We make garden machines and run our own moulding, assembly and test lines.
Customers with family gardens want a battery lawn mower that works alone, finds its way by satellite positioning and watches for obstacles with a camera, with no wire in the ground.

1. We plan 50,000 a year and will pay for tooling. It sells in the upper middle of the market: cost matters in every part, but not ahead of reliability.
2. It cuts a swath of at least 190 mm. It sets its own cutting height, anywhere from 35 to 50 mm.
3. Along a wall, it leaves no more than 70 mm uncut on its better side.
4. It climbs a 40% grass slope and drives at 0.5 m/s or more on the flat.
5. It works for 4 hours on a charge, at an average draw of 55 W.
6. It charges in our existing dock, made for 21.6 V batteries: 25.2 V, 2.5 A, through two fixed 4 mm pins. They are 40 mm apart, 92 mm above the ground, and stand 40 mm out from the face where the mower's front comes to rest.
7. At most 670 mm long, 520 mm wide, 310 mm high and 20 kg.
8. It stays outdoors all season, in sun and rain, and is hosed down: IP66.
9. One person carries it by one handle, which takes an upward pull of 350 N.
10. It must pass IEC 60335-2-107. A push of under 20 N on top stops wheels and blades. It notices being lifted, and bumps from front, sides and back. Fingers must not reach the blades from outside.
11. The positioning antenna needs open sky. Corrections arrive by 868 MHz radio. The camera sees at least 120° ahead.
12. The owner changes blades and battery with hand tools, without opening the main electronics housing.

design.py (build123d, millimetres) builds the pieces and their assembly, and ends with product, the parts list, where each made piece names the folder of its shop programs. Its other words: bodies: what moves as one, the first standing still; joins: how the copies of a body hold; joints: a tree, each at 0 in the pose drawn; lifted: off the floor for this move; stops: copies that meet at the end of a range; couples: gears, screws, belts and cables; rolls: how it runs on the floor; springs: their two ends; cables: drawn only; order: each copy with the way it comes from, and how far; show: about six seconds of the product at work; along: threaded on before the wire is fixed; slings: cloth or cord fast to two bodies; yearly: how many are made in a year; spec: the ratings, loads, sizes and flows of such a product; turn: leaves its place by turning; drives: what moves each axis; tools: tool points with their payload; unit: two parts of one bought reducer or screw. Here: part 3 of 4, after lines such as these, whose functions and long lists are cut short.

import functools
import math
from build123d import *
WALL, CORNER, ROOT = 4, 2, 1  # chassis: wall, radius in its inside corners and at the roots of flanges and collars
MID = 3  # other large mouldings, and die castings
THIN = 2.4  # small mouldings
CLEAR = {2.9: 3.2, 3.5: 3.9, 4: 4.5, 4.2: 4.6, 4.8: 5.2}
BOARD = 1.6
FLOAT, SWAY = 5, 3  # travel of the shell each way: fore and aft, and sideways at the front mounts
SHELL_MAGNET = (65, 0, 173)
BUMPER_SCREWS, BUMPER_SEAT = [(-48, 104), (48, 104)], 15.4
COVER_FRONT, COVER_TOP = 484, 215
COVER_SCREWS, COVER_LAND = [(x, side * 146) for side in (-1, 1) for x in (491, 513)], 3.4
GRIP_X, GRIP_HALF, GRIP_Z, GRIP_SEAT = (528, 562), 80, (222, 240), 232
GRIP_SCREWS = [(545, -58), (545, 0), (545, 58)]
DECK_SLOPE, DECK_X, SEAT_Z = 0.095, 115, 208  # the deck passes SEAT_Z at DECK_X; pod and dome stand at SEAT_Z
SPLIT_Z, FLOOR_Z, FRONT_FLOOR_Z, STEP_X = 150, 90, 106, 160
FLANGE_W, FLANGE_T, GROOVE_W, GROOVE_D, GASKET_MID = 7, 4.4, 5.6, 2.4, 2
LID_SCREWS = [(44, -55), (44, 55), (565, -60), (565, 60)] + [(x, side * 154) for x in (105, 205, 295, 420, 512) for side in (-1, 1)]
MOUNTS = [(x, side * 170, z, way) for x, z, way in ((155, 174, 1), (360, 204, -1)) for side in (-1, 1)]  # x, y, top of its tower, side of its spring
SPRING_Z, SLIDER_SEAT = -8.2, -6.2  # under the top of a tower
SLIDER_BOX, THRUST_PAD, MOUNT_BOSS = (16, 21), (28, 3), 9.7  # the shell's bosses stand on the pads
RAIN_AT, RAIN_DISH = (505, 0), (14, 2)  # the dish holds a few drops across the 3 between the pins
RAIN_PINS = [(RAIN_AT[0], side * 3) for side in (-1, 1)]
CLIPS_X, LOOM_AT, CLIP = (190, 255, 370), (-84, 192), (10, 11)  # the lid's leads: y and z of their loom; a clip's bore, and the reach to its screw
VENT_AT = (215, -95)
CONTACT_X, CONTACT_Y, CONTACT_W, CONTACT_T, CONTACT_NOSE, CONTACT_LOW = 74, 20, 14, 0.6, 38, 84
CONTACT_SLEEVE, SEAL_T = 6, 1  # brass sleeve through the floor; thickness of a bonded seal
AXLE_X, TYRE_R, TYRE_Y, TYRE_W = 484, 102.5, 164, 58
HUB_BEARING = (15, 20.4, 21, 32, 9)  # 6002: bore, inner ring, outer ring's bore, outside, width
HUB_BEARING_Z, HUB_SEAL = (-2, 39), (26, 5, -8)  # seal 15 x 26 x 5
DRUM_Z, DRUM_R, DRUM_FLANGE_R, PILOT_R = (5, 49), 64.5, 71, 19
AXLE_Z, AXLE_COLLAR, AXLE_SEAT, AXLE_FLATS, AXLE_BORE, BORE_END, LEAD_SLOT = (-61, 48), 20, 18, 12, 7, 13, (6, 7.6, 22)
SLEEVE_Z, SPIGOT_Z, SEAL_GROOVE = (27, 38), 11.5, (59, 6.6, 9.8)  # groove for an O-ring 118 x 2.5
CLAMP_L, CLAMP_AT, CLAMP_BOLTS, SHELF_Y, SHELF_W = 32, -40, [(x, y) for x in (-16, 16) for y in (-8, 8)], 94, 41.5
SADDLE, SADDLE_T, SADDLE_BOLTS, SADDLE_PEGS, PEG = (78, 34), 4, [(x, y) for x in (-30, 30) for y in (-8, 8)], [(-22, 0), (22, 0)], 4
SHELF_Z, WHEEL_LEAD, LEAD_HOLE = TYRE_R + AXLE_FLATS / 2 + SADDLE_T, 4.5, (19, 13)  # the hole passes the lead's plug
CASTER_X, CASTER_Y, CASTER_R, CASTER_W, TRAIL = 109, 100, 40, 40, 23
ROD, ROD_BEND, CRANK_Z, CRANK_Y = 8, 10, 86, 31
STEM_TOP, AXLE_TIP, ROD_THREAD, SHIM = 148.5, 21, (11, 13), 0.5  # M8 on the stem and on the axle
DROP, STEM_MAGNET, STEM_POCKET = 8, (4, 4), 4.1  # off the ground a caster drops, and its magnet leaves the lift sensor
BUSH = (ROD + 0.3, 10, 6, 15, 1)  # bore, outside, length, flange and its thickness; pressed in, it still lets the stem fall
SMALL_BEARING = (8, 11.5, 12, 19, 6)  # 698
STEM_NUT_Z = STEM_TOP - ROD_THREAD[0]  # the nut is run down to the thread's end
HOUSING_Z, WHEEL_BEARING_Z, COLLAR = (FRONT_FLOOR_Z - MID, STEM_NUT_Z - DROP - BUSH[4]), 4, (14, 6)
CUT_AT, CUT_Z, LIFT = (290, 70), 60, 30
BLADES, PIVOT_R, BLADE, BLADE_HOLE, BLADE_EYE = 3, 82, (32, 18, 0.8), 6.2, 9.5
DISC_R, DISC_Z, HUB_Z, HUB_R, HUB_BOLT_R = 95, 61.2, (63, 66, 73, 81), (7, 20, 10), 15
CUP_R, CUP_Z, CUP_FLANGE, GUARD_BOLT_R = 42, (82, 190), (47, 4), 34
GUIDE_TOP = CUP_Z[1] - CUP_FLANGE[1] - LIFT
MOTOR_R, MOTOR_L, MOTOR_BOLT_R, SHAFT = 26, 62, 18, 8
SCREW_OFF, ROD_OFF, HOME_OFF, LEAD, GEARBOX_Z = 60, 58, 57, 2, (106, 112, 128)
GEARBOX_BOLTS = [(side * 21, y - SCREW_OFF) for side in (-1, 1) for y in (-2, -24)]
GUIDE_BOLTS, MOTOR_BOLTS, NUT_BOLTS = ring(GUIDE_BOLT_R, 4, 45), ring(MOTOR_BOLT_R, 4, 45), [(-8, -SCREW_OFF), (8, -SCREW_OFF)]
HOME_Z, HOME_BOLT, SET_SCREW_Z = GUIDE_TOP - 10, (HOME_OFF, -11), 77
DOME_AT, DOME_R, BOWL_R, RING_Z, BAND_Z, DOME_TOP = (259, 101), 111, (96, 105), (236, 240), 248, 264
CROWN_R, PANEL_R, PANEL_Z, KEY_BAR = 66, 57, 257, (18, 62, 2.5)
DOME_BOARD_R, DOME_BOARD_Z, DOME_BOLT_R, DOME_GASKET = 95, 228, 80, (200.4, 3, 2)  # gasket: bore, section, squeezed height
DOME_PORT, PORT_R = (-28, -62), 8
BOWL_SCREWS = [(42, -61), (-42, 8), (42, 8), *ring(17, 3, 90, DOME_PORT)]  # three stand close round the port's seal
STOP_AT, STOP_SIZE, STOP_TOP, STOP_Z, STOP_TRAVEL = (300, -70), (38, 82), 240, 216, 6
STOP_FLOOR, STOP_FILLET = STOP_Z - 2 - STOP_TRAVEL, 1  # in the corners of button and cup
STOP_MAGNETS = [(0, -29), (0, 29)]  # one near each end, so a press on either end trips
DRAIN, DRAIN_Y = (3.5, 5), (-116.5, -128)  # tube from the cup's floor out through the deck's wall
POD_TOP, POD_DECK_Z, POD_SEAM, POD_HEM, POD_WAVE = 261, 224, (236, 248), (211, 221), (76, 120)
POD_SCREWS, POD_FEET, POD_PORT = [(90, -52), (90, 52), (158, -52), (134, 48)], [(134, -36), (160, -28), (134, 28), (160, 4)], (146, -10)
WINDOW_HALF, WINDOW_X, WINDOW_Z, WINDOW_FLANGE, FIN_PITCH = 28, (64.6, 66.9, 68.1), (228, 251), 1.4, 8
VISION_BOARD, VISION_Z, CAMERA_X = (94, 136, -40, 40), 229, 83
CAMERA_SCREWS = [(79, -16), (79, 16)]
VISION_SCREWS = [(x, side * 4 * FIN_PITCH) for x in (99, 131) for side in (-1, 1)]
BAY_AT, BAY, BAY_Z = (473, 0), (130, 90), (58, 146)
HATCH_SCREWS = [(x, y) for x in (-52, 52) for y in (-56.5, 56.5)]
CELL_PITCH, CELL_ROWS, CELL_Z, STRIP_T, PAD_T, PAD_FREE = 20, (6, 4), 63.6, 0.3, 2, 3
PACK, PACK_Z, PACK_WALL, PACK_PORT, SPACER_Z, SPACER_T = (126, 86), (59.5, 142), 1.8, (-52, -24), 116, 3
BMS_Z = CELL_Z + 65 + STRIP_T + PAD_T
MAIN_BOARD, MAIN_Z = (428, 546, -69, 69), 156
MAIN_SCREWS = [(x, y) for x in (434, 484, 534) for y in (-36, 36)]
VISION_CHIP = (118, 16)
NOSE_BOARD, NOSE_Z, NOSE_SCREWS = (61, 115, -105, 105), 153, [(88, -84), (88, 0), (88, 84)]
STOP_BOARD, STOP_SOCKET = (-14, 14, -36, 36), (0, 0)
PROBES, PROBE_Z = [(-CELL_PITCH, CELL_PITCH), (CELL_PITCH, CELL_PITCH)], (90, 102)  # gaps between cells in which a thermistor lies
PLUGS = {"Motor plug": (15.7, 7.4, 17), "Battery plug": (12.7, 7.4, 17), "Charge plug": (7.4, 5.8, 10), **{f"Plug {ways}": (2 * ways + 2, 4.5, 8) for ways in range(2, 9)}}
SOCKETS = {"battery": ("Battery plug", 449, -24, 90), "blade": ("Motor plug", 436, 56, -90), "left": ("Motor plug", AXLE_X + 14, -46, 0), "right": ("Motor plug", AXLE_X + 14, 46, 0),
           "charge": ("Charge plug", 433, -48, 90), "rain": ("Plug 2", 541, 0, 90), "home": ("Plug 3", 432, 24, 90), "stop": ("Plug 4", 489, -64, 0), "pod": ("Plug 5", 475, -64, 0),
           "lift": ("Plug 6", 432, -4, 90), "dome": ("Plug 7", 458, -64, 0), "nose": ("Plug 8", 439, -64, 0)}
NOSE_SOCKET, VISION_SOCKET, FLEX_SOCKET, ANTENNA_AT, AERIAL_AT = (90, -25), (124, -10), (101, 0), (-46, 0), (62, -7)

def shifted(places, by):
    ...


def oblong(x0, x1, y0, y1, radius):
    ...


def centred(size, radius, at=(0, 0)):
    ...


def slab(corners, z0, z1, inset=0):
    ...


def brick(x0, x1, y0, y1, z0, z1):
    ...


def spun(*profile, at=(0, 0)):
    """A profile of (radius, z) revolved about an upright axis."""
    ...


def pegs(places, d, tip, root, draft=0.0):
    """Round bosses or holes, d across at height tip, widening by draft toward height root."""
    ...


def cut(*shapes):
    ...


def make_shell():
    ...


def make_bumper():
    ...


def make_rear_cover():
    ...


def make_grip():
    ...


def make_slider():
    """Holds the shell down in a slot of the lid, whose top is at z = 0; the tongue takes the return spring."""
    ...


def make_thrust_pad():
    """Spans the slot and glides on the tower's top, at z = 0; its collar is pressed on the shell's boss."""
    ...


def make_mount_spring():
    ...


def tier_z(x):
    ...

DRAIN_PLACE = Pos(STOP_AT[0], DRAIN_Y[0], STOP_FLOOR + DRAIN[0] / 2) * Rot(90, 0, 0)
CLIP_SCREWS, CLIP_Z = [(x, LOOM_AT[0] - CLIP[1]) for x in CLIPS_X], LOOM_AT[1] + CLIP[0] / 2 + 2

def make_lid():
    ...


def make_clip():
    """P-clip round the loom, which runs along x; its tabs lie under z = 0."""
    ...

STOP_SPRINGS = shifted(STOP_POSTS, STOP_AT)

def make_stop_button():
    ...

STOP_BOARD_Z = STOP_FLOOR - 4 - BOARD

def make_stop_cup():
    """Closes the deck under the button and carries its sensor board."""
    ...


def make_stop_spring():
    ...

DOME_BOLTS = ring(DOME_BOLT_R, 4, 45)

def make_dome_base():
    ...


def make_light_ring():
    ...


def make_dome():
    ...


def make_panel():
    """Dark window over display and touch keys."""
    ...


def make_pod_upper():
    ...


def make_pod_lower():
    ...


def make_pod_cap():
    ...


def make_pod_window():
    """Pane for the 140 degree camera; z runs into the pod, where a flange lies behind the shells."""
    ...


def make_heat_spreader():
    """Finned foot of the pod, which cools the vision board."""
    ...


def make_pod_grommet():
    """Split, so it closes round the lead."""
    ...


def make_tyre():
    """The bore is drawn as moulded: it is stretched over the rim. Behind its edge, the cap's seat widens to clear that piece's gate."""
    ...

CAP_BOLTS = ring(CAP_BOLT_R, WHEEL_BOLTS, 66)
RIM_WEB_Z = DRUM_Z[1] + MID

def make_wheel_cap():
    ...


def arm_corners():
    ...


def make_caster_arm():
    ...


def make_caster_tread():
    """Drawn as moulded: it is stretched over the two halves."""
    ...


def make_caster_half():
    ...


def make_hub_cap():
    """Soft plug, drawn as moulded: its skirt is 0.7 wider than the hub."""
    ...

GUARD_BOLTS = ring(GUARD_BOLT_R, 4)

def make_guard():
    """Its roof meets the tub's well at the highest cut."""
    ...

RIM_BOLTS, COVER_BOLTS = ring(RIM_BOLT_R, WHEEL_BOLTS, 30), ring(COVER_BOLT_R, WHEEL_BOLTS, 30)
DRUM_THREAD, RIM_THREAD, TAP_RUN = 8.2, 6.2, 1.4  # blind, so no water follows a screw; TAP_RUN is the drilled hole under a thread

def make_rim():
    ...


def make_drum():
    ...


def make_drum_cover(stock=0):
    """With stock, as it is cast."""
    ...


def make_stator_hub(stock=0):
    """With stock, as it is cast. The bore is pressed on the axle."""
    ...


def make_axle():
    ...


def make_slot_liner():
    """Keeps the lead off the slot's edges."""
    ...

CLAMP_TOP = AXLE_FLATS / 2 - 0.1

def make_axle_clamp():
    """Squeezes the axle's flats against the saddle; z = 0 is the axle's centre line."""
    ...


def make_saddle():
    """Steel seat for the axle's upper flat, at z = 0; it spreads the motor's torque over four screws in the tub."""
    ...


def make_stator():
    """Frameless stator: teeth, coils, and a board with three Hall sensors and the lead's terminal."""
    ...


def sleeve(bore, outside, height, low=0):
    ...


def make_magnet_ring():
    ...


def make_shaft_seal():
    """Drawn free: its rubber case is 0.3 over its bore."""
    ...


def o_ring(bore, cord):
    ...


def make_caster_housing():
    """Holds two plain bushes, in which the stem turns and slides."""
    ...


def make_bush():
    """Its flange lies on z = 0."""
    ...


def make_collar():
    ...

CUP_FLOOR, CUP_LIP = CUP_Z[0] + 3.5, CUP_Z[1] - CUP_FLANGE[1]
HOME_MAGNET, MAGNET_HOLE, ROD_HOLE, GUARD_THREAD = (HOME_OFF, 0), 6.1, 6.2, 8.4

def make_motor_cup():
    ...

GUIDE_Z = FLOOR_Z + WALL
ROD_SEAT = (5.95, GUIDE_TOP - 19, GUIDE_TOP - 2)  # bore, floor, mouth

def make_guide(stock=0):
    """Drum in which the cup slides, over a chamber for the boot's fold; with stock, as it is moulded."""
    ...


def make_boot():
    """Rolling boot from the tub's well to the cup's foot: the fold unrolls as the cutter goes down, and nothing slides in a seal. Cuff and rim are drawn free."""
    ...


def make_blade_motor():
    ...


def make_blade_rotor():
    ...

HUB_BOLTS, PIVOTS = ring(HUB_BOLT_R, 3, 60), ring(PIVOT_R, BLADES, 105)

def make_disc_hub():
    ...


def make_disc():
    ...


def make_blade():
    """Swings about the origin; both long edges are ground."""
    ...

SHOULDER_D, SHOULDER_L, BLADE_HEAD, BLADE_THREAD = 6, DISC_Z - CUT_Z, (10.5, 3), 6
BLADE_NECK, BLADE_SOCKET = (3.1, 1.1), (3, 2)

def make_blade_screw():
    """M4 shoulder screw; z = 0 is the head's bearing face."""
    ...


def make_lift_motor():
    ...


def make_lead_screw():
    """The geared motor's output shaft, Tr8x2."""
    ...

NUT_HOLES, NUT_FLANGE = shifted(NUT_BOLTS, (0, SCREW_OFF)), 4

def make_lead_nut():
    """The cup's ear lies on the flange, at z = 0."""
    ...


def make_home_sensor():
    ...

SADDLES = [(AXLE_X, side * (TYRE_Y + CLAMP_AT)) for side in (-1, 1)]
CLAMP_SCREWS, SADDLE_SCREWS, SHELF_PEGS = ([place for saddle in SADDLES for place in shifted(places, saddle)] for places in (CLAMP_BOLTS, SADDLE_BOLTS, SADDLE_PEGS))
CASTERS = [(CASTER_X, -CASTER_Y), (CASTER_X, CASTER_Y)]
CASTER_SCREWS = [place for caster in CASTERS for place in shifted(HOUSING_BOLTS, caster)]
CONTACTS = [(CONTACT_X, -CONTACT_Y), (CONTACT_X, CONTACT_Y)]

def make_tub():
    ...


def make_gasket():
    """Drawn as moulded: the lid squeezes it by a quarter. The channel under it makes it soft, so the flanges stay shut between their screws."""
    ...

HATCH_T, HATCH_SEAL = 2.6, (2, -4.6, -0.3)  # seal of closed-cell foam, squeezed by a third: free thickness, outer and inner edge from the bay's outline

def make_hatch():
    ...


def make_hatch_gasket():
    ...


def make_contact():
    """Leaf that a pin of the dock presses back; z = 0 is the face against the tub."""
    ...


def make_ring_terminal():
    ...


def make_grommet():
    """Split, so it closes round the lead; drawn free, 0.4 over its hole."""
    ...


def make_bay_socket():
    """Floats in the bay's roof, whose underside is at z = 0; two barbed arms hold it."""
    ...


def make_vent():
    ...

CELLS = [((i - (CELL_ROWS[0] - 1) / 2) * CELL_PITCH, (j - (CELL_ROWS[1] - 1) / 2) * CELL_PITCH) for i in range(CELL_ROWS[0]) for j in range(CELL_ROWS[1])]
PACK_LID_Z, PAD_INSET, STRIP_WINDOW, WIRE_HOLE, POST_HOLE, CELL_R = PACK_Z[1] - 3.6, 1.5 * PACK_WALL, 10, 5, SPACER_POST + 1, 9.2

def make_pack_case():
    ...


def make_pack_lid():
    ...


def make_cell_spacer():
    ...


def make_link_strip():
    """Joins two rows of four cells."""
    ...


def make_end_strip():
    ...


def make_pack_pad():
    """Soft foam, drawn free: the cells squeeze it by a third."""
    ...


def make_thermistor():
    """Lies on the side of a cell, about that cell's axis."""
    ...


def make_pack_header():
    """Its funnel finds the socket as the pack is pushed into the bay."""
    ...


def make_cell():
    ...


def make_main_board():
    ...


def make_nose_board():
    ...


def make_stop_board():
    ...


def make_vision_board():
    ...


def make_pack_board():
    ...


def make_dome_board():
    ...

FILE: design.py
def plug(kind):
    """A keyed plug, latched in its socket."""
    length, width, height = PLUGS[kind]
    with BuildPart() as part:
        add([brick(-length / 2, length / 2, -width / 2, width / 2, 0, 0.6 * height), brick(0.7 - length / 2, length / 2 - 0.7, 0.5 - width / 2, width / 2 - 0.5, 0, height)])
        add(brick(-1.5, 1.5, 0, width / 2 + 1, 0.4 * height, height))
    return part.part


def make_antenna():
    with BuildPart() as part:
        add([slab(centred((40, 40), 4), 0, 6), slab(centred((32, 32), 4), 6, 12)])
    return part.part


def make_display():
    """Its keys reach up to the key bar's roof."""
    high = PANEL_Z - 0.3 - DOME_BOARD_Z - BOARD
    with BuildPart() as part:
        add([slab(centred(KEY_BAR, 2), high - 7, high, 1), slab(centred(KEY_BAR, 4), high, high + 0.3 + KEY_BAR[2], 3.1), brick(-1.3, 1.3, -10.2, 10.2, 0, high - 7)])
    return part.part


def make_camera():
    low, middle = POD_DECK_Z, sum(WINDOW_Z) / 2
    with BuildPart() as part:
        add([slab(oblong(74, CAMERA_X + 10, -21, 21, 3), low, low + 2.5), brick(CAMERA_X, CAMERA_X + 10, -13, 13, low, middle + 13)])
        add(Solid.make_cylinder(7, 14, Plane((CAMERA_X, 0, middle), z_dir=(-1, 0, 0))))
        cut(pegs(CAMERA_SCREWS, CLEAR[3.5], low, low + 2.5))
    return part.part


def make_gap_pad():
    """Drawn free: a board squeezes it by a sixth."""
    with BuildPart() as part:
        add(slab(centred((18, 18), 1), 0, VISION_Z - POD_DECK_Z + 1))
    return part.part


# ---- Standard parts

def screw(d, length, head, high, point=0.0, socket=0.0):
    """The head bears at z = 0: a hexagon socket, or else a cross recess."""
    with BuildPart() as part:
        add(spun((0, -length), (0.1 * d if point else 0.39 * d, -length), (d / 2, (point or 0.12 * d) - length), (d / 2, 0), (head / 2, 0), (head / 2, 0.55 * high), (0.34 * head, high), (0, high)))
        with BuildSketch(Plane.XY.offset(high)):
            if socket:
                RegularPolygon(socket / 2, 6, major_radius=False)
            else:
                Rectangle(0.5 * head, 0.12 * head)
                Rectangle(0.12 * head, 0.5 * head)
        extrude(amount=-0.55 * high, mode=Mode.SUBTRACT)
    return part.part


@functools.cache
def tapping(d, length):
    return screw(d, length, round(1.9 * d, 1), round(0.83 * d, 1), point=0.8 * d)


@functools.cache
def button_head(d, length):
    return screw(d, length, 1.9 * d, 0.55 * d, socket={3: 2, 4: 2.5}[d])


def rod(d, length, low=0):
    with BuildPart() as part:
        add(spun((0, low), (d / 2 - 0.2, low), (d / 2, low + 0.2), (d / 2, low + length - 0.2), (d / 2 - 0.2, low + length), (0, low + length)))
    return part.part


def make_set_screw():
    with BuildPart() as part:
        add(rod(4, 6, -6))
        with BuildSketch():
            RegularPolygon(1, 6, major_radius=False)
        extrude(amount=-2, mode=Mode.SUBTRACT)
    return part.part


def lock_nut(d, flats, hexagon, high):
    with BuildPart() as part:
        with BuildSketch():
            RegularPolygon(flats / 2, 6, major_radius=False)
        extrude(amount=hexagon)
        add(spun((0, hexagon), (0.47 * flats, hexagon), (0.4 * flats, high), (0, high)))
        cut(pegs([(0, 0)], d, 0, high))
    return part.part


# ---- Places

FLIP = Rot(180, 0, 0)
WHEELS = [Pos(AXLE_X, side * TYRE_Y, TYRE_R) * Rot(0, 0, 90 + 90 * side) * Rot(90, 0, 0) for side in (-1, 1)]
GROMMETS = [wheel * Pos(0, 0, SHELF_Y - WALL - TYRE_Y) for wheel in WHEELS]
STEMS = [Pos(*caster) for caster in CASTERS]
ROLLERS = [stem * Pos(-TRAIL, 0, CASTER_R) * Rot(90, 0, 0) for stem in STEMS]
ROLLER_SIDES = [roller * turn for roller in ROLLERS for turn in (Rot(), FLIP)]
HUB_BEARINGS = [wheel * Pos(0, 0, z) for wheel in WHEELS for z in HUB_BEARING_Z]
BUSHES = [stem * place for stem in STEMS for place in (Pos(0, 0, HOUSING_Z[0]) * FLIP, Pos(0, 0, HOUSING_Z[1]))]
ROLLER_BEARINGS = [side * Pos(0, 0, WHEEL_BEARING_Z) for side in ROLLER_SIDES]
COLLARS = [place * Pos(0, 0, BUSH[4]) for place in BUSHES[::2]] + [place * Pos(0, 0, SMALL_BEARING[4]) for place in ROLLER_BEARINGS[::2]]
SHIMS = [place * Pos(0, 0, SMALL_BEARING[4]) for place in ROLLER_BEARINGS[1::2]]
CASTER_NUTS = [stem * Pos(0, 0, STEM_NUT_Z) for stem in STEMS] + [place * Pos(0, 0, SHIM) for place in SHIMS]
SLIDERS = [Pos(x, y, z) * Rot(0, 0, 90 - 90 * way) for x, y, z, way in MOUNTS]
CUTTER, DOME, BATTERY, LIFT_AXIS = Pos(*CUT_AT), Pos(*DOME_AT), Pos(*BAY_AT), Pos(CUT_AT[0], CUT_AT[1] - SCREW_OFF)
MAIN_TOP = MAIN_Z + BOARD
WINDOW = Location(Plane.YZ)
RAIN_Z = tier_z(RAIN_AT[0]) - 14
SPACERS = [BATTERY * Pos(0, 0, PACK_Z[0] + PACK_WALL + BMS_Z - SPACER_Z) * FLIP, BATTERY * Pos(0, 0, SPACER_Z)]
PROBE_CELLS = [CELLS.index((x - CELL_PITCH / 2, y - CELL_PITCH / 2)) for x, y in PROBES]


def down(places, z, frame=Pos()):
    """Screws that point down, their heads bearing at z."""
    return [frame * Pos(x, y, z) for x, y, *_ in places]


def up(places, z, frame=Pos()):
    return [place * FLIP for place in down(places, z, frame)]


# Screws that pass a sealed wall have a bonded seal under the head.
DOME_SEATS, POD_SEATS, FOOT_SEATS = up(DOME_BOLTS, DOME_BOARD_Z - THIN, DOME), up(POD_SCREWS, POD_DECK_Z - MID), up(POD_FEET, SEAT_Z - WALL)
BOWL_SEATS, CONTACT_SEATS, ON_SEAL = up(BOWL_SCREWS, SEAT_Z - WALL, DOME), up(CONTACTS, FRONT_FLOOR_Z - CONTACT_T), Pos(0, 0, SEAL_T)


def sockets(kind):
    return [Pos(x, y, MAIN_TOP) * Rot(0, 0, turn) for name, x, y, turn in SOCKETS.values() if name == kind]


if __name__ == "__main__":
    tyre, rim, wheel_cap, drum, drum_cover = make_tyre(), make_rim(), make_wheel_cap(), make_drum(), make_drum_cover()
    axle, axle_clamp, stator_hub, stator, magnet_ring, shaft_seal = make_axle(), make_axle_clamp(), make_stator_hub(), make_stator(), make_magnet_ring(), make_shaft_seal()
    hub_inner, hub_outer = sleeve(*HUB_BEARING[:2], HUB_BEARING[4]), sleeve(*HUB_BEARING[2:])
    small_inner, small_outer = sleeve(*SMALL_BEARING[:2], SMALL_BEARING[4]), sleeve(*SMALL_BEARING[2:])
    arm, housing, collar, tread, half, hub_cap = make_caster_arm(), make_caster_housing(), make_collar(), make_caster_tread(), make_caster_half(), make_hub_cap()
    blade, blade_screw, slider, mount_spring, stop_spring = make_blade(), make_blade_screw(), make_slider(), make_mount_spring(), make_stop_spring()
    cell, spacer, link_strip, end_strip, pad = make_cell(), make_cell_spacer(), make_link_strip(), make_end_strip(), make_pack_pad()
    contact, contact_seal, contact_sleeve, terminal, grommet = make_contact(), o_ring(CONTACT_SLEEVE, 1.5), sleeve(4.2, CONTACT_SLEEVE, WALL), make_ring_terminal(), make_grommet()

    contact_nut, caster_nut, shim, screw_seal, bolt_seal = lock_nut(4, 7, 3.2, 5), lock_nut(ROD, 13, 6.8, 9.2), sleeve(ROD + 0.1, 11, SHIM), sleeve(4.1, 7.2, SEAL_T), sleeve(4.6, 9, SEAL_T)
    drum_seal, port_seal, insert, washer, rain_pin, magnet = o_ring(118, 2.5), o_ring(20, 1.5), sleeve(4, 5, 6, -6), sleeve(4.3, 12, 1), rod(3, 16), rod(6, 3)
    bush, stem_magnet, roller_spacer = make_bush(), rod(*STEM_MAGNET), sleeve(ROD + 0.2, 11, 2 * WHEEL_BEARING_Z)
    saddle, thrust_pad, clip, pin_socket, thermistor = make_saddle(), make_thrust_pad(), make_clip(), sleeve(2.97, 4.2, 8, -3), make_thermistor()
    lead_seal, slot_liner = sleeve(WHEEL_LEAD, AXLE_BORE + 0.8, 8, AXLE_Z[0] + 1), make_slot_liner()
    plugs = {kind: plug(kind) for kind in PLUGS}
    assembly = Compound(children=[
        Pos() * make_tub(),  # Tub-1
        Pos() * make_gasket(),  # Main gasket-1
        Pos() * make_lid(),  # Lid-1
        *[place * tapping(4.2, 16) for place in up(LID_SCREWS, SPLIT_Z - FLANGE_T)],  # Lid screw
        Pos(*VENT_AT, FLOOR_Z) * make_vent(),  # Vent-1
        Pos(*VENT_AT, FLOOR_Z + 0.6) * o_ring(10, 1.5),  # Vent seal-1
        *[place * grommet for place in GROMMETS],  # Grommet
        BATTERY * Pos(*PACK_PORT, BAY_Z[1] - WALL) * make_bay_socket(),  # Bay socket-1
        *[place * contact_sleeve for place in down(CONTACTS, FRONT_FLOOR_Z)],  # Contact sleeve
        *[place * contact_seal for place in down(CONTACTS, FRONT_FLOOR_Z + 0.6)],  # Contact seal
        *[place * contact for place in down(CONTACTS, FRONT_FLOOR_Z)],  # Charging contact
        *[place * bolt_seal for place in CONTACT_SEATS + BOWL_SEATS],  # Bolt seal
        *[place * ON_SEAL * button_head(4, 12) for place in CONTACT_SEATS],  # Contact bolt
        *[place * terminal for place in down(CONTACTS, FRONT_FLOOR_Z + WALL)],  # Ring terminal
        *[place * contact_nut for place in down(CONTACTS, FRONT_FLOOR_Z + WALL + 0.8)],  # Contact nut
        *[place * rain_pin for place in down(RAIN_PINS, RAIN_Z)],  # Rain electrode
        *[place * pin_socket for place in down(RAIN_PINS, RAIN_Z)],  # Pin socket
        *[Pos(x, LOOM_AT[0], CLIP_Z) * clip for x in CLIPS_X],  # Cable clip
        *[place * tapping(4.2, 13) for place in up(CLIP_SCREWS, CLIP_Z - 2)],  # Clip screw
        Pos() * make_shell(),  # Shell-1
        Pos() * make_bumper(),  # Bumper-1
        *[Pos(BUMPER_SEAT, y, z) * Rot(0, 90, 0) * washer for y, z in BUMPER_SCREWS],  # Bumper washer
        *[Pos(BUMPER_SEAT + 1, y, z) * Rot(0, 90, 0) * tapping(3.5, 9.5) for y, z in BUMPER_SCREWS],  # Bumper screw
        Pos() * make_rear_cover(),  # Rear cover-1
        *[place * tapping(4.8, 16) for place in up(COVER_SCREWS, COVER_TOP - COVER_LAND)],  # Cover screw
        Pos() * make_grip(),  # Grip-1
        *[place * tapping(4.2, 13) for place in up(GRIP_SCREWS, GRIP_SEAT - THIN)],  # Grip screw
        Pos(*SHELL_MAGNET) * rod(10, 4),  # Shell magnet-1
        *[place * slider for place in SLIDERS],  # Slider
        *[place * thrust_pad for place in SLIDERS],  # Thrust pad
        *[place * Pos(0, 0, SLIDER_SEAT) * FLIP * tapping(4.2, 22) for place in SLIDERS],  # Slider screw
        *[place * Pos(SLIDER_BOX[0] / 2, 0, SPRING_Z) * Rot(0, 90, 0) * mount_spring for place in SLIDERS],  # Mount spring
        Pos() * make_stop_button(),  # Stop button-1
        *[place * magnet for place in down(STOP_MAGNETS, STOP_Z - 2, Pos(*STOP_AT))],  # Stop magnet
        *[place * stop_spring for place in down(STOP_SPRINGS, STOP_FLOOR)],  # Stop spring
        Pos() * make_stop_cup(),  # Stop cup-1
        DRAIN_PLACE * sleeve(*DRAIN, DRAIN_Y[0] - DRAIN_Y[1]),  # Drain tube-1
        Pos(*STOP_AT, STOP_BOARD_Z) * make_stop_board(),  # Stop board-1
        *[place * tapping(2.9, 9.5) for place in up(STOP_SPRINGS, STOP_BOARD_Z)],  # Stop board screw
        Pos(0, 0, NOSE_Z) * make_nose_board(),  # Nose board-1
        *[place * tapping(2.9, 9.5) for place in up(NOSE_SCREWS, NOSE_Z)],  # Nose board screw
        Pos(0, 0, MAIN_Z) * make_main_board(),  # Main board-1
        *[place * tapping(2.9, 9.5) for place in down(MAIN_SCREWS, MAIN_TOP)],  # Main board screw
        *[place * plugs["Motor plug"] for place in sockets("Motor plug")],  # Motor plug
        *[place * plugs["Battery plug"] for place in sockets("Battery plug")],  # Battery plug
        *[place * plugs["Charge plug"] for place in sockets("Charge plug")],  # Charge plug
        *[place * plugs["Plug 2"] for place in sockets("Plug 2")],  # Plug 2
        *[place * plugs["Plug 3"] for place in sockets("Plug 3")],  # Plug 3
        *[place * plugs["Plug 4"] for place in sockets("Plug 4") + up([STOP_SOCKET], STOP_BOARD_Z, Pos(*STOP_AT))],  # Plug 4
        *[place * plugs["Plug 5"] for place in sockets("Plug 5") + down([VISION_SOCKET], VISION_Z + BOARD)],  # Plug 5
        *[place * plugs["Plug 6"] for place in sockets("Plug 6")],  # Plug 6
        *[place * plugs["Plug 7"] for place in sockets("Plug 7") + up([DOME_PORT], DOME_BOARD_Z, DOME)],  # Plug 7
        *[place * plugs["Plug 8"] for place in sockets("Plug 8") + up([NOSE_SOCKET], NOSE_Z)],  # Plug 8
        DOME * make_dome_base(),  # Dome base-1
        DOME * sleeve(DOME_GASKET[0], DOME_GASKET[0] + 2 * DOME_GASKET[1], DOME_GASKET[1], RING_Z[0] - DOME_GASKET[2]),  # Dome gasket-1
        DOME * make_light_ring(),  # Light ring-1
        DOME * make_dome(),  # Dome-1
        DOME * make_panel(),  # Panel-1
        DOME * Pos(0, 0, DOME_BOARD_Z) * make_dome_board(),  # Dome board-1
        DOME * Pos(*ANTENNA_AT, DOME_BOARD_Z + BOARD) * make_antenna(),  # Antenna-1
        DOME * Pos(*AERIAL_AT, DOME_BOARD_Z + BOARD) * sleeve(4, 5.6, 18),  # Aerial-1
        DOME * Pos(0, 0, DOME_BOARD_Z + BOARD) * make_display(),  # Display-1
        *[place * screw_seal for place in DOME_SEATS + POD_SEATS + FOOT_SEATS],  # Screw seal
        *[place * ON_SEAL * tapping(3.5, 13) for place in DOME_SEATS],  # Dome screw
        *[place * ON_SEAL * tapping(4.2, 16) for place in BOWL_SEATS],  # Dome base screw
        *[place * port_seal for place in down([*shifted([DOME_PORT], DOME_AT), POD_PORT], SEAT_Z + 0.55)],  # Port seal
        Pos() * make_heat_spreader(),  # Heat spreader-1
        Pos(*POD_PORT) * make_pod_grommet(),  # Pod grommet-1
        Pos() * make_pod_lower(),  # Pod lower shell-1
        Pos() * make_pod_upper(),  # Pod upper shell-1
        Pos() * make_pod_cap(),  # Pod cap-1
        WINDOW * make_pod_window(),  # Pod window-1
        Pos() * make_camera(),  # Camera-1
        Pos(0, 0, VISION_Z) * make_vision_board(),  # Vision board-1
        Pos(*VISION_CHIP, POD_DECK_Z) * make_gap_pad(),  # Gap pad-1
        *[place * tapping(3.5, 9.5) for place in down(VISION_SCREWS, VISION_Z + BOARD) + down(CAMERA_SCREWS, POD_DECK_Z + 2.5)],  # Vision screw
        *[place * ON_SEAL * tapping(3.5, 16) for place in POD_SEATS],  # Pod screw
        *[place * ON_SEAL * tapping(3.5, 13) for place in FOOT_SEATS],  # Pod foot screw
        *[wheel * axle for wheel in WHEELS],  # Axle
        *[wheel * lead_seal for wheel in WHEELS],  # Lead seal
        *[wheel * slot_liner for wheel in WHEELS],  # Slot liner
        *[wheel * stator_hub for wheel in WHEELS],  # Stator hub
        *[wheel * stator for wheel in WHEELS],  # Stator
        *[place * hub_inner for place in HUB_BEARINGS],  # Hub inner ring
        *[place * hub_outer for place in HUB_BEARINGS],  # Hub outer ring
        *[wheel * magnet_ring for wheel in WHEELS],  # Magnet ring
        *[wheel * drum for wheel in WHEELS],  # Drum
        *[wheel * drum_cover for wheel in WHEELS],  # Drum cover
        *[wheel * Pos(0, 0, sum(SEAL_GROOVE[1:]) / 2) * drum_seal for wheel in WHEELS],  # Drum seal
        *[wheel * shaft_seal for wheel in WHEELS],  # Shaft seal
        *[place * button_head(4, 10) for wheel in WHEELS for place in up(COVER_BOLTS, DRUM_Z[0] - MID, wheel)],  # Drum screw
        *[wheel * rim for wheel in WHEELS],  # Rim
        *[place * button_head(4, 8) for wheel in WHEELS for place in down(RIM_BOLTS, RIM_WEB_Z, wheel)],  # Rim screw
        *[wheel * tyre for wheel in WHEELS],  # Tyre
        *[wheel * wheel_cap for wheel in WHEELS],  # Wheel cap
        *[place * tapping(2.9, 9.5) for wheel in WHEELS for place in up(CAP_BOLTS, DRUM_Z[1], wheel)],  # Cap screw
        *[place * saddle for place in down(SADDLES, SHELF_Z - SADDLE_T)],  # Saddle
        *[place * tapping(4.8, 16) for place in up(SADDLE_SCREWS, SHELF_Z - SADDLE_T)],  # Saddle screw
        *[place * axle_clamp for place in down(SADDLES, TYRE_R)],  # Axle clamp
        *[place * button_head(4, 8) for place in up(CLAMP_SCREWS, TYRE_R + CLAMP_TOP - 4)],  # Clamp screw
        *[stem * housing for stem in STEMS],  # Caster housing
        *[place * tapping(4.2, 13) for place in up(CASTER_SCREWS, HOUSING_Z[0])],  # Caster screw
        *[stem * arm for stem in STEMS],  # Caster arm
        *[place * small_inner for place in ROLLER_BEARINGS],  # Caster inner ring
        *[place * small_outer for place in ROLLER_BEARINGS],  # Caster outer ring
        *[place * bush for place in BUSHES],  # Stem bush
        *[stem * Pos(0, 0, STEM_TOP - STEM_MAGNET[1]) * stem_magnet for stem in STEMS],  # Stem magnet
        *[roller * Pos(0, 0, -WHEEL_BEARING_Z) * roller_spacer for roller in ROLLERS],  # Roller spacer
        *[place * collar for place in COLLARS],  # Collar
        *[place * shim for place in SHIMS],  # Shim
        *[place * caster_nut for place in CASTER_NUTS],  # Caster nut
        *[roller * tread for roller in ROLLERS],  # Caster tread
        *[side * half for side in ROLLER_SIDES],  # Caster half
        *[side * hub_cap for side in ROLLER_SIDES],  # Hub cap
        CUTTER * make_guide(),  # Guide drum-1
        CUTTER * make_boot(),  # Boot-1
        *[place * tapping(3.5, 13) for place in down(GUIDE_BOLTS, GUIDE_Z + 4.5, CUTTER)],  # Guide screw
        CUTTER * Pos(-ROD_OFF, 0, ROD_SEAT[1]) * rod(6, 55),  # Guide rod-1
        CUTTER * make_home_sensor(),  # Home sensor-1
        CUTTER * Pos(*HOME_BOLT, HOME_Z + 6) * tapping(2.9, 13),  # Sensor screw-1
        CUTTER * make_lift_motor(),  # Lift motor-1
        *[place * tapping(3.5, 13) for place in down(GEARBOX_BOLTS, GEARBOX_Z[1] + 3, CUTTER)],  # Lift motor screw
        LIFT_AXIS * make_lead_screw(),  # Lead screw-1
        LIFT_AXIS * Pos(0, 0, CUP_LIP) * make_lead_nut(),  # Lead nut-1
        *[place * button_head(3, 8) for place in down(NUT_BOLTS, CUP_Z[1], CUTTER)],  # Nut screw
        CUTTER * make_motor_cup(),  # Motor cup-1
        CUTTER * Pos(*HOME_MAGNET, CUP_LIP) * magnet,  # Home magnet-1
        CUTTER * Pos(0, 0, CUP_FLOOR - 0.55) * o_ring(44, 1.5),  # Motor seal-1
        CUTTER * make_blade_motor(),  # Blade motor-1
        *[place * button_head(4, 10) for place in up(MOTOR_BOLTS, CUP_Z[0], CUTTER)],  # Motor screw
        CUTTER * make_guard(),  # Guard-1
        *[place * button_head(4, 10) for place in up(GUARD_BOLTS, CUP_Z[0] - MID, CUTTER)],  # Guard screw
        CUTTER * make_blade_rotor(),  # Blade rotor-1
        CUTTER * make_disc_hub(),  # Disc hub-1
        CUTTER * Pos(SHAFT / 2 - 0.7 + 6, 0, SET_SCREW_Z) * Rot(0, 90, 0) * make_set_screw(),  # Set screw-1
        CUTTER * make_disc(),  # Disc-1
        *[place * button_head(4, 10) for place in up(HUB_BOLTS, HUB_Z[1] - MID, CUTTER)],  # Disc screw
        *[place * insert for place in up(PIVOTS, DISC_Z, CUTTER)],  # Blade insert
        *[place * blade_screw for place in up(PIVOTS, CUT_Z, CUTTER)],  # Blade screw
        *[CUTTER * Pos(x, y, CUT_Z + 0.05) * Rot(0, 0, math.degrees(math.atan2(y, x))) * blade for x, y in PIVOTS],  # Blade
        BATTERY * make_pack_case(),  # Pack case-1
        BATTERY * make_pack_lid(),  # Pack lid-1
        *[BATTERY * Pos(0, 0, z) * pad for z in (PACK_Z[0] + PACK_WALL, BMS_Z - PAD_FREE)],  # Pack pad
        *[place * spacer for place in SPACERS],  # Cell spacer
        *[BATTERY * Pos(*CELLS[k]) * Rot(0, 0, 45) * thermistor for k in PROBE_CELLS],  # Thermistor
        *[BATTERY * Pos(x, y, CELL_Z + 32.5) * Rot(180 * (k // CELL_ROWS[1] % 2), 0, 0) * Pos(0, 0, -32.5) * cell for k, (x, y) in enumerate(CELLS)],  # Cell
        *[BATTERY * Pos(k * CELL_PITCH, 0, CELL_Z + (65 if k % 2 else -STRIP_T)) * link_strip for k in range(-2, 3)],  # Link strip
        *[BATTERY * Pos(k * CELL_PITCH, 0, CELL_Z + 65) * end_strip for k in (-2.5, 2.5)],  # End strip
        BATTERY * Pos(0, 0, BMS_Z) * make_pack_board(),  # Pack board-1
        BATTERY * Pos(*PACK_PORT, BMS_Z + BOARD) * make_pack_header(),  # Pack header-1
        Pos() * make_hatch(),  # Hatch-1
        Pos(0, 0, BAY_Z[0]) * make_hatch_gasket(),  # Hatch gasket-1
        *[place * tapping(4.2, 16) for place in up(HATCH_SCREWS, BAY_Z[0] - HATCH_T, BATTERY)],  # Hatch screw
    ])


# ---- The product

def some(name, *numbers):
    return [f"{name}-{n}" for n in numbers]


def every(name, count, which=0):
    """count copies of a piece: the first such set, or a later one."""
    return some(name, *range(which * count + 1, (which + 1) * count + 1))


def made(name, material, finish, **more):
    return {name: {"folder": name.lower().replace(" ", "_"), "material": material, "finish": finish, **more}}


def unit(name, what, finish, material, grams, **more):
    return {name: {"bought": what, "finish": finish, "material": material, "grams": grams, **more}}


def standard(what, *names):
    return {name: {"bought": what} for name in names}


def stainless(what, *names):
    return {name: {"bought": what, "material": "stainless steel", "finish": "stainless steel"} for name in names}


def tapped(places, d, pitch, z0, z1):
    return [{"male": False, "d": d, "pitch": pitch, "from": [x, y, z0], "to": [x, y, z1]} for x, y in places]


def put(copies, way=None, travel=60):
    copies = [copies] if isinstance(copies, str) else copies
    return {"put": copies, "from": way, "travel": travel} if way else {"put": copies}


def lead(d, *corners, first="chassis", finish="black rubber"):
    """A cable along corners, each bend at more than three diameters' radius; first is the body that it starts on."""
    points = [Vector(corner) for corner in corners]
    ways = [(b - a).normalized() for a, b in zip(points, points[1:])]
    through = [[first, list(points[0]), list(ways[0])]]
    for corner, a, b in zip(points[1:], ways, ways[1:]):
        reach = 3.15 * d * math.tan(math.radians(a.get_angle(b)) / 2)
        for point, way in ((corner - a * reach, a), (corner + b * reach, b)):
            if (point - Vector(through[-1][1])).length > 1:
                through.append(["chassis", list(point), list(way)])
    return {"d": d, "finish": finish, "through": through + [["chassis", list(points[-1]), list(ways[-1])]]}


def into(socket, z):
    """The last two corners of a cable that drops from height z into a plug on the main board."""
    kind, x, y, _ = SOCKETS[socket]
    return (x, y, z), (x, y, MAIN_TOP + PLUGS[kind][2])


UP, DOWN, FORE, AFT = [0, 0, 1], [0, 0, -1], [-1, 0, 0], [1, 0, 0]
SIDES = [(0, "left", -1), (1, "right", 1)]
GREY, DARK, BLACK, ORANGE = "#5b5b5d plastic", "#2e2e30 plastic", "#1b1b1c plastic", "#f4691a plastic"


def wheel_steps(k, side):
    out, back, one = [0, side, 0], [0, -side, 0], lambda name: f"{name}-{k + 1}"
    bearing = lambda n: some("Hub inner ring", 2 * k + n) + some("Hub outer ring", 2 * k + n)
    return [{"group": f"drum {k}", "steps": [put(one("Drum")), put(one("Magnet ring"), back), put(bearing(2), back)]},
            {"group": f"cover {k}", "steps": [put(one("Drum cover")), put(one("Shaft seal"), back), put(bearing(1), out), put(one("Drum seal"), out)]},
            {"group": f"wheel {k}", "steps": [
                put(one("Axle")), put(one("Slot liner"), UP, 20), put(one("Stator hub"), out), put(one("Stator"), back, 130), put(f"@drum {k}", out), put(f"@cover {k}", back, 110), put(every("Drum screw", 5, k), back, 20), put(one("Lead seal"), back, 20),
                put(one("Rim"), out), put(every("Rim screw", 5, k), out, 20), put(one("Tyre"), out), put(one("Wheel cap"), out, 30), put(every("Cap screw", 5, k), back)]}]


def caster_steps(k):
    left, right = [0, -1, 0], [0, 1, 0]
    bearing = lambda n: some("Caster inner ring", 2 * k + n) + some("Caster outer ring", 2 * k + n)
    return [{"group": f"roller {k}", "steps": [put(f"Caster tread-{k + 1}"), put(f"Caster half-{2 * k + 1}", left, 30), put(f"Caster half-{2 * k + 2}", right, 30), put(bearing(1), left, 30),
                                              put(f"Roller spacer-{k + 1}", right, 30), put(bearing(2), right, 30), put(f"Hub cap-{2 * k + 1}", left, 10)]},
            {"group": f"swivel {k}", "steps": [put(f"Caster housing-{k + 1}"), put(f"Stem bush-{2 * k + 1}", DOWN, 20), put(f"Stem bush-{2 * k + 2}", UP, 20)]},
            {"group": f"caster {k}", "steps": [put(f"Caster arm-{k + 1}"), put(f"Collar-{k + 1}", UP), put(f"Collar-{k + 3}", right), put(f"@roller {k}", right), put(f"Shim-{k + 1}", right, 20), put(f"Caster nut-{k + 3}", right, 20),
                                              put(f"Hub cap-{2 * k + 2}", right, 10), put(f"@swivel {k}", UP), put(f"Caster nut-{k + 1}", UP, 20), put(f"Stem magnet-{k + 1}", UP, 10)]}]


def wheel_lead(name, side):
    y = lambda z: side * (TYRE_Y + z)
    top = MAIN_TOP + PLUGS["Motor plug"][2] + 15
    return lead(WHEEL_LEAD, (AXLE_X, y(18.2), TYRE_R + 24), (AXLE_X, y(18.2), TYRE_R), (AXLE_X, side * 74, TYRE_R), (AXLE_X, side * 74, top), *into(name, top))


def along_loom(socket, slot, z, *joining):
    """The corners of a lid's lead, from where it joins the loom in a slot of the clips (y, z), to its plug on the main board, which it drops into from height z."""
    y, high = (middle + 1.9 * side for middle, side in zip(LOOM_AT, slot))
    return *((x, y, high) for x in (*joining, CLIPS_X[-1] + 20)), *into(socket, z)


def probe_lead(x, y):
    near = (CELL_R + 0.75) / math.sqrt(2) - CELL_PITCH / 2
    return lead(1.2, (x + near, y + near, PROBE_Z[1]), (x + near, y + near, PROBE_Z[1] + 3), (x, y, SPACER_Z - 3), (x, y, BMS_Z))


def strip_cells(k):
    """The cells under link strip k, from 0."""
    return every("Cell", CELL_ROWS[1], k) + every("Cell", CELL_ROWS[1], k + 1)


PACK_LEAD, DOME_LEAD, STOP_LEAD = (shifted([place], by)[0] for place, by in ((PACK_PORT, BAY_AT), (DOME_PORT, DOME_AT), (STOP_SOCKET, STOP_AT)))
LIFT_LEAD_Z = (GEARBOX_Z[0] + GEARBOX_Z[2]) / 2
LIFT_UNIT = "worm geared motor 24 V 5 W 90 rpm with pulse encoder, lead screw Tr8x2 and flanged nut"
ROD_THREADS = [{"male": True, "d": ROD, "pitch": 1.25, "from": list(end), "to": list(end + (toward - end).normalized() * length)}
               for (end, toward), length in zip((arm_corners()[:2], arm_corners()[:-3:-1]), ROD_THREAD)]
MAIN_PLUGS = every("Motor plug", 3) + [f"{kind}-1" for kind in PLUGS if kind != "Motor plug"]
YAW = round(math.degrees(SWAY / (MOUNTS[2][0] - MOUNTS[0][0])), 1)

product = {
    "name": "Robotic lawn mower with satellite positioning and camera",
    "yearly": 50000,
    "pieces": {
        **made("Shell", "ASA", GREY), **made("Bumper", "ASA", ORANGE), **made("Rear cover", "ASA", GREY), **made("Grip", "ASA", DARK),
        **made("Slider", "acetal (POM)", "white plastic"), **made("Thrust pad", "acetal (POM)", BLACK), **made("Mount spring", "stainless steel 304", "stainless steel"),
        **made("Tub", "PP-GF30", DARK), **made("Lid", "ASA", DARK), **made("Main gasket", "silicone", "#e4e4dc plastic"),
        **made("Hatch", "PP-GF30", DARK), **made("Hatch gasket", "foam", "black foam"), **made("Charging contact", "phosphor bronze", "nickel", flexible=True),
        **made("Stop button", "ASA", "#e0242a plastic"), **made("Stop cup", "ASA", DARK), **made("Stop spring", "stainless steel 304", "stainless steel"),
        **made("Dome base", "ASA", "#e8531c plastic"), **made("Light ring", "PC", "#3a62ff translucent plastic"), **made("Dome", "ASA", "#c4c6c9 paint"), **made("Panel", "PC", "#333436 translucent plastic"),
        **made("Heat spreader", "aluminium A380", "#202022 paint"), **made("Pod lower shell", "ASA", "#4d4d4f plastic"), **made("Pod upper shell", "ASA", "#4d4d4f plastic"),
        **made("Pod cap", "ASA", "#4d4d4f plastic"), **made("Pod window", "PC", "clear"),
        **made("Axle", "stainless steel 303", "stainless steel"), **made("Stator hub", "aluminium A380", "aluminium"), **made("Axle clamp", "aluminium A380", "aluminium"),
        **made("Saddle", "mild steel S235", "zinc steel", threads=tapped(CLAMP_BOLTS, 4, 0.7, 0, SADDLE_T)), **made("Boot", "rubber EPDM", "black rubber"),
        **made("Drum", "aluminium A380", "#202022 paint", threads=tapped(COVER_BOLTS, 4, 0.7, DRUM_Z[0], DRUM_Z[0] + DRUM_THREAD) + tapped(RIM_BOLTS, 4, 0.7, DRUM_Z[1], DRUM_Z[1] - RIM_THREAD)),
        **made("Drum cover", "aluminium A380", "#202022 paint"), **made("Rim", "PP-GF30", BLACK), **made("Tyre", "rubber NR", ORANGE), **made("Wheel cap", "ASA", "#111112 plastic"),
        **made("Caster arm", "stainless steel 304", "polished stainless steel", threads=ROD_THREADS), **made("Caster housing", "PA6-GF30", BLACK), **made("Collar", "stainless steel 304", "stainless steel"),
        **made("Caster half", "PA6", "#262627 plastic"), **made("Hub cap", "rubber EPDM", "#262627 plastic"), **made("Caster tread", "TPE", BLACK),
        **made("Guide drum", "acetal (POM)", BLACK), **made("Motor cup", "aluminium A380", "aluminium", threads=tapped(GUARD_BOLTS, 4, 0.7, CUP_Z[0], CUP_Z[0] + GUARD_THREAD)), **made("Guard", "PP-GF30", BLACK),
        **made("Disc hub", "aluminium 6061-T6", "aluminium"), **made("Disc", "PA6-GF30", BLACK), **made("Blade", "stainless steel 420", "stainless steel"),
        **made("Blade screw", "stainless steel 304", "stainless steel", threads=[{"male": True, "d": 4, "pitch": 0.7, "from": [0, 0, -SHOULDER_L - BLADE_NECK[1]], "to": [0, 0, -SHOULDER_L - BLADE_THREAD]}]),
        **made("Pack case", "PC-ABS V0", BLACK), **made("Pack lid", "PC-ABS V0", BLACK), **made("Cell spacer", "PC-ABS V0", "grey plastic"), **made("Pack pad", "foam", "dark grey foam"),
        **made("Link strip", "steel DC01", "nickel"), **made("End strip", "steel DC01", "nickel"),
        **{name: piece for board in ("Main", "Dome", "Vision", "Nose", "Stop", "Pack") for name, piece in made(f"{board} board", "FR4", "green plastic").items()},
        **unit("Stator", "frameless brushless hub motor 24 V 30 W, 110 x 28, 2 N m/A, N35SH magnets, with Hall sensors", "copper", "steel", 1130),
        **unit("Magnet ring", "frameless brushless hub motor 24 V 30 W, 110 x 28, 2 N m/A, N35SH magnets, with Hall sensors", "steel", "steel", 410),
        **unit("Blade motor", "sealed brushless motor 24 V 50 W 2800 rpm, 52 x 62, with Hall sensors", "black paint", "steel", 520, threads=tapped(MOTOR_BOLTS, 4, 0.7, CUP_FLOOR, CUP_FLOOR + 9)),
        **unit("Blade rotor", "sealed brushless motor 24 V 50 W 2800 rpm, 52 x 62, with Hall sensors", "steel", "steel", 140),
        **unit("Lift motor", LIFT_UNIT, "zinc steel", "steel", 150), **unit("Lead screw", LIFT_UNIT, "stainless steel", "stainless steel", 44),
        **unit("Lead nut", LIFT_UNIT, "brass", "brass", 13, threads=tapped(NUT_HOLES, 3, 0.5, 0, -NUT_FLANGE)),
        **unit("Guide rod", "knurled dowel pin 6 x 55, knurled 15 at one end", "stainless steel", "stainless steel", 12),  # the knurl, 6.2 across, is drawn plain
        **unit("Home sensor", "Hall switch 5 V, flange mount", "black plastic", "PBT", 3),
        **unit("Thermistor", "NTC thermistor 10k in a flat epoxy bead, with leads", "black plastic", "epoxy", 0.2),
        **unit("Stem bush", "flanged nylon plain bush 8.3 x 10 x 6 for a shaft of 8, self-lubricating", "dark grey plastic", "PA6", 0.4),
        **unit("Cable clip", "nylon P-clip 10", "black plastic", "PA6", 0.8),
        **unit("Pin socket", "crimp socket for a pin of 3", "tin", "brass", 0.4),
        **unit("Shaft seal", "radial shaft seal 15 x 26 x 5", "black rubber", "rubber NBR", 3),
        **unit("Antenna", "GNSS patch antenna 40 x 40", "#d9c9a8 plastic", "ceramic", 62),
        **unit("Aerial", "helical antenna 868 MHz, 5.6 x 18", "copper", "copper", 0.8),
        **unit("Display", "LED display module 5 V with four touch keys, which run on 3.3 V", "black plastic", "PC", 12),
        **unit("Camera", "camera module 3.3 V with 140 degree lens", "black plastic", "PC", 24),
        **unit("Gap pad", "thermal gap pad 18 x 18 x 6", "#7fa3c9 plastic", "silicone", 4),
        **unit("Vent", "press-in membrane vent 10", "black plastic", "PA6", 2),
        **unit("Grommet", "split cable grommet 19 x 13 for a lead of 4.5", "black rubber", "rubber EPDM", 2.2),
        **unit("Pod grommet", "split cable grommet 17 for a lead of 3.3", "black rubber", "rubber EPDM", 4.6),
        **unit("Slot liner", "oval grommet 6 x 14", "black rubber", "rubber EPDM", 0.2),
        **unit("Drain tube", "PVC tube 3.5 x 5", "black plastic", "PVC", 0.2),
        **unit("Dome gasket", "closed-cell foam strip 3 x 3, self-adhesive", "black foam", "foam", 0.8),
        **unit("Screw seal", "bonded seal washer M3.5, 4.1 x 7.2 x 1, with NBR lip", "stainless steel", "stainless steel", 0.2),
        **unit("Bolt seal", "bonded seal washer M4, 4.6 x 9 x 1, with NBR lip", "stainless steel", "stainless steel", 0.3),
        **unit("Contact sleeve", "brass spacer 4.2 x 6 x 4", "brass", "brass", 0.5),
        **unit("Lead seal", "cable seal 4.5 x 7", "black rubber", "silicone", 0.3),
        **unit("Ring terminal", "ring terminal M4", "tin", "copper", 1),
        **unit("Roller spacer", "bearing spacer 8 x 11 x 8", "stainless steel", "stainless steel", 2.7),
        **unit("Shim", "shim washer 8 x 11 x 0.5", "stainless steel", "stainless steel", 0.2),
        **unit("Bumper washer", "stainless washer ISO 7093 M4", "stainless steel", "stainless steel", 0.8),
        # Each lead's plug and the board's socket are one piece here; only the socket is soldered, and the plug comes out
        **unit("Motor plug", "Micro-Fit 2 x 4 plug and socket, 8.5 A", "black plastic", "PA6", 3),
        **unit("Battery plug", "Micro-Fit 2 x 3 plug and socket, 8.5 A", "black plastic", "PA6", 2.5),

        **unit("Pack header", "Micro-Fit blind-mate header 2 x 3, surface mount, 8.5 A", "black plastic", "PA6", 1.5),
        **unit("Bay socket", "Micro-Fit blind-mate panel socket 2 x 3, 8.5 A", "black plastic", "PA6", 1.5),
        **unit("Charge plug", "XH 2-way plug and socket, 3 A", "white plastic", "PA6", 0.6),
        **{name: piece for ways in range(2, 9) for name, piece in unit(f"Plug {ways}", f"PH {ways}-way plug and socket, 2 A", "white plastic", "PA6", (ways + 1) / 10).items()},
        **unit("Hub inner ring", "BEARING 6002-2RS", "steel", "steel", 11), **unit("Hub outer ring", "BEARING 6002-2RS", "steel", "steel", 19),
        **unit("Caster inner ring", "BEARING 698-2RS", "steel", "steel", 2.4), **unit("Caster outer ring", "BEARING 698-2RS", "steel", "steel", 4.8),
        **standard("ORING 118x2.5", "Drum seal"), **standard("ORING 20x1.5", "Port seal"), **standard("ORING 6x1.5", "Contact seal"),
        **standard("ORING 10x1.5", "Vent seal"), **standard("ORING 44x1.5", "Motor seal"),
        **unit("Cell", "lithium-ion cell 18650, 3.6 V 3.5 Ah, steel can", "#4f79c8 plastic", "steel", 48), **standard("MAGNET 10x4", "Shell magnet"), **standard("MAGNET 6x3", "Stop magnet", "Home magnet"), **standard("MAGNET 4x4", "Stem magnet"),
        **stainless("ISO2338 3x16", "Rain electrode"), **standard("INSERT M4x6", "Blade insert"),
        # Metric screws that go into a tapped hole, the set screw and the blade screws carry a thread-locking patch; they are named plain
        **stainless("ISO4026 M4x6", "Set screw"), **stainless("ISO10511 M4", "Contact nut"), **stainless("ISO7040 M8", "Caster nut"), **stainless("ISO7380 M4x12", "Contact bolt"), **stainless("ISO7380 M3x8", "Nut screw"),
        **stainless("ISO7380 M4x8", "Rim screw", "Clamp screw"), **stainless("ISO7380 M4x10", "Drum screw", "Motor screw", "Guard screw", "Disc screw"),
        **stainless("TAPPING 2.9x9.5", "Stop board screw", "Nose board screw", "Main board screw", "Cap screw"), **stainless("TAPPING 2.9x13", "Sensor screw"),
        **stainless("TAPPING 3.5x9.5", "Bumper screw", "Vision screw"), **stainless("TAPPING 3.5x13", "Dome screw", "Pod foot screw", "Guide screw", "Lift motor screw"), **stainless("TAPPING 3.5x16", "Pod screw"),
        **stainless("TAPPING 4.2x13", "Grip screw", "Caster screw", "Clip screw"), **stainless("TAPPING 4.2x16", "Lid screw", "Dome base screw", "Hatch screw"), **stainless("TAPPING 4.2x22", "Slider screw"),
        **stainless("TAPPING 4.8x16", "Cover screw", "Saddle screw"),
    },
    "bodies": {
        "chassis": [],
        "shell": ["Shell-1", "Bumper-1", "Rear cover-1", "Grip-1", "Shell magnet-1", *every("Bumper washer", 2), *every("Bumper screw", 2), *every("Cover screw", 4), *every("Grip screw", 3), *every("Slider", 4), *every("Slider screw", 4), *every("Thrust pad", 4)],
        "stop button": ["Stop button-1", *every("Stop magnet", 2)],
        **{f"{name} wheel": [f"{piece}-{k + 1}" for piece in ("Drum", "Drum cover", "Magnet ring", "Drum seal", "Shaft seal", "Rim", "Tyre", "Wheel cap")]
           + every("Hub outer ring", 2, k) + every("Drum screw", 5, k) + every("Rim screw", 5, k) + every("Cap screw", 5, k) for k, name, _ in SIDES},
        **{f"{name} caster": [f"{piece}-{k + 1}" for piece in ("Caster arm", "Stem magnet", "Roller spacer", "Shim")] + every("Caster inner ring", 2, k)
           + [f"{piece}-{n}" for piece in ("Collar", "Caster nut") for n in (k + 1, k + 3)] for k, name, _ in SIDES},
        **{f"{name} roller": [f"Caster tread-{k + 1}"] + every("Caster half", 2, k) + every("Hub cap", 2, k) + every("Caster outer ring", 2, k) for k, name, _ in SIDES},
        "lift screw": ["Lead screw-1"],
        "cutter": ["Motor cup-1", "Home magnet-1", "Lead nut-1", "Motor seal-1", "Blade motor-1", "Guard-1", *every("Nut screw", 2), *every("Motor screw", 4), *every("Guard screw", 4)],
        "disc": ["Blade rotor-1", "Disc hub-1", "Set screw-1", "Disc-1", *every("Disc screw", 3), *every("Blade insert", BLADES), *every("Blade screw", BLADES)],
        **{f"blade {n}": [f"Blade-{n}"] for n in range(1, BLADES + 1)},
    },
    "joins": [
        ["Vent-1", "Tub-1", "snap"], ["Shell magnet-1", "Shell-1", "glue"], *[[copy, "Stop button-1", "glue"] for copy in every("Stop magnet", 2)], ["Stop cup-1", "Lid-1", "weld"],
        ["Panel-1", "Dome-1", "glue"], ["Pod cap-1", "Pod upper shell-1", "glue"], ["Antenna-1", "Dome board-1", "solder"], ["Display-1", "Dome board-1", "solder"],
        ["Aerial-1", "Dome board-1", "solder"], ["Light ring-1", "Dome-1", "glue"], ["Drain tube-1", "Stop cup-1", "glue"], ["Drain tube-1", "Lid-1", "glue"], ["Bay socket-1", "Tub-1", "snap"], ["Pod grommet-1", "Heat spreader-1", "press"],
        # the pod is closed with sealant, and is changed as a whole
        ["Pod window-1", "Pod upper shell-1", "glue"], ["Pod window-1", "Pod lower shell-1", "glue"], ["Pod upper shell-1", "Pod lower shell-1", "glue"], ["Pod lower shell-1", "Heat spreader-1", "glue"],
        ["Bumper-1", "Shell-1", "glue"],  # adhesive tape under its flanks
        *[[pad, "Shell-1", "press"] for pad in every("Thrust pad", 4)], *[[f"Thermistor-{n}", f"Cell-{k + 1}", "glue"] for n, k in enumerate(PROBE_CELLS, 1)],
        # foam and gap pads are self-adhesive
        ["Dome gasket-1", "Dome base-1", "glue"], ["Pack pad-1", "Pack case-1", "glue"], ["Pack pad-2", "Pack board-1", "glue"], ["Gap pad-1", "Heat spreader-1", "glue"],
        ["Guide rod-1", "Guide drum-1", "press"], ["Home magnet-1", "Motor cup-1", "glue"], ["Pack lid-1", "Pack case-1", "weld"],
        *[[pin, "Lid-1", "glue"] for pin in every("Rain electrode", 2)], *[[f"Pin socket-{n}", f"Rain electrode-{n}", "press"] for n in (1, 2)],
        *[[insert, "Disc-1", "press"] for insert in every("Blade insert", BLADES)],  # knurled, and set hot
        *[[copy, "Main board-1", "solder"] for copy in MAIN_PLUGS], ["Pack header-1", "Pack board-1", "solder"],
        ["Plug 8-2", "Nose board-1", "solder"], ["Plug 4-2", "Stop board-1", "solder"], ["Plug 5-2", "Vision board-1", "solder"], ["Plug 7-2", "Dome board-1", "solder"],
        *[[f"{a}-{n}", f"{b}-{n}", how] for n in (1, 2) for a, b, how in (("Stator hub", "Axle", "press"), ("Lead seal", "Axle", "press"), ("Slot liner", "Axle", "press"), ("Stator", "Stator hub", "glue"), ("Magnet ring", "Drum", "glue"),
                                                                         ("Shaft seal", "Drum cover", "press"), ("Tyre", "Rim", "press"))],
        *[[f"Hub inner ring-{n}", f"Axle-{(n + 1) // 2}", "press"] for n in range(1, 5)],
        *[[f"Hub outer ring-{n}", f"{'Drum cover' if n % 2 else 'Drum'}-{(n + 1) // 2}", "press"] for n in range(1, 5)],
        *[[f"Collar-{n + 1}", f"Caster arm-{n % 2 + 1}", "weld"] for n in range(4)],
        *[[f"Stem bush-{n}", f"Caster housing-{(n + 1) // 2}", "press"] for n in range(1, 5)], *[[f"Stem magnet-{n}", f"Caster arm-{n}", "glue"] for n in (1, 2)],
        # the moulded seats only centre the rollers' bearings; collar and nut keep them on their shoulders
        *[[copy, f"Caster half-{n}", "press"] for n in range(1, 5) for copy in (f"Caster outer ring-{n}", f"Hub cap-{n}")],
        ["Caster tread-1", "Caster half-1", "press"], ["Caster tread-2", "Caster half-3", "press"],  # treads and tyres are stretched on
        ["Caster half-1", "Caster half-2", "weld"], ["Caster half-3", "Caster half-4", "weld"],
        *[[cell, spacer, "glue"] for cell in every("Cell", len(CELLS)) for spacer in every("Cell spacer", 2)],
        # spot welds
        *[[f"Link strip-{k + 1}", cell, "weld"] for k in range(5) for cell in strip_cells(k)],
        *[[strip, cell, "weld"] for strip, row in (("End strip-1", 0), ("End strip-2", 5)) for cell in every("Cell", CELL_ROWS[1], row)],
    ],
    "joints": [
        *[{"name": f"{name} wheel", "type": "hinge", "on": "chassis", "moves": f"{name} wheel", "at": [AXLE_X, side * (TYRE_Y + TYRE_W / 2), TYRE_R], "axis": [0, -1, 0]} for _, name, side in SIDES],
        *[{"name": f"{name} stem", "type": "turn-slide", "on": "chassis", "moves": f"{name} caster", "at": [*CASTERS[k], HOUSING_Z[1] - 2], "axis": UP, "range": {"slide": [-DROP, 0]}, "lifted": True} for k, name, _ in SIDES],
        *[{"name": f"{name} roller", "type": "hinge", "on": f"{name} caster", "moves": f"{name} roller", "at": [CASTER_X - TRAIL, side * CASTER_Y, CASTER_R], "axis": [0, -1, 0]} for _, name, side in SIDES],
        {"name": "height", "type": "slide", "on": "chassis", "moves": "cutter", "at": [*CUT_AT, GUIDE_TOP], "axis": UP, "range": [-LIFT, 0]},
        {"name": "lift screw", "type": "hinge", "on": "chassis", "moves": "lift screw", "at": [CUT_AT[0], CUT_AT[1] - SCREW_OFF, GEARBOX_Z[1] + 5], "axis": UP},
        {"name": "disc", "type": "hinge", "on": "cutter", "moves": "disc", "at": [*CUT_AT, CUP_FLOOR], "axis": UP},
        *[{"name": f"blade {k + 1}", "type": "hinge", "on": "disc", "moves": f"blade {k + 1}", "at": [*pivot, CUT_Z + 0.4], "axis": UP} for k, pivot in enumerate(shifted(PIVOTS, CUT_AT))],
        {"name": "float", "type": "turn-slide", "on": "chassis", "moves": "shell", "at": [MOUNTS[2][0], 0, MOUNTS[2][2] - WALL / 2], "axis": AFT, "about": UP, "range": {"slide": [-FLOAT, FLOAT], "turn": [-YAW, YAW]}},
        {"name": "stop", "type": "slide", "on": "chassis", "moves": "stop button", "at": [*STOP_AT, STOP_Z + 4], "axis": UP, "range": [-STOP_TRAVEL, 0]},
    ],
    "stops": [
        {"joint": "height", "at": -LIFT, "between": ["Motor cup-1", "Guide drum-1"]}, {"joint": "height", "at": 0, "between": ["Guard-1", "Tub-1"]},
        *[{"joint": f"float.{way}", "at": side * end, "between": ["Slider-1", "Lid-1"]} for way, end in (("slide", FLOAT), ("turn", YAW)) for side in (-1, 1)],
        *[{"joint": f"{name} stem.slide", "at": end, "between": [f"{piece}-{k + 1}", f"Stem bush-{2 * k + n}"]} for k, name, _ in SIDES for end, piece, n in ((0, "Collar", 1), (-DROP, "Caster nut", 2))],
        {"joint": "stop", "at": -STOP_TRAVEL, "between": ["Stop button-1", "Stop cup-1"]}, {"joint": "stop", "at": 0, "between": ["Stop button-1", "Lid-1"]},
    ],
    "couples": [{"follows": "lift screw", "drive": "height", "ratio": -360 / LEAD, "between": ["Lead screw-1", "Lead nut-1"], "unit": True}],
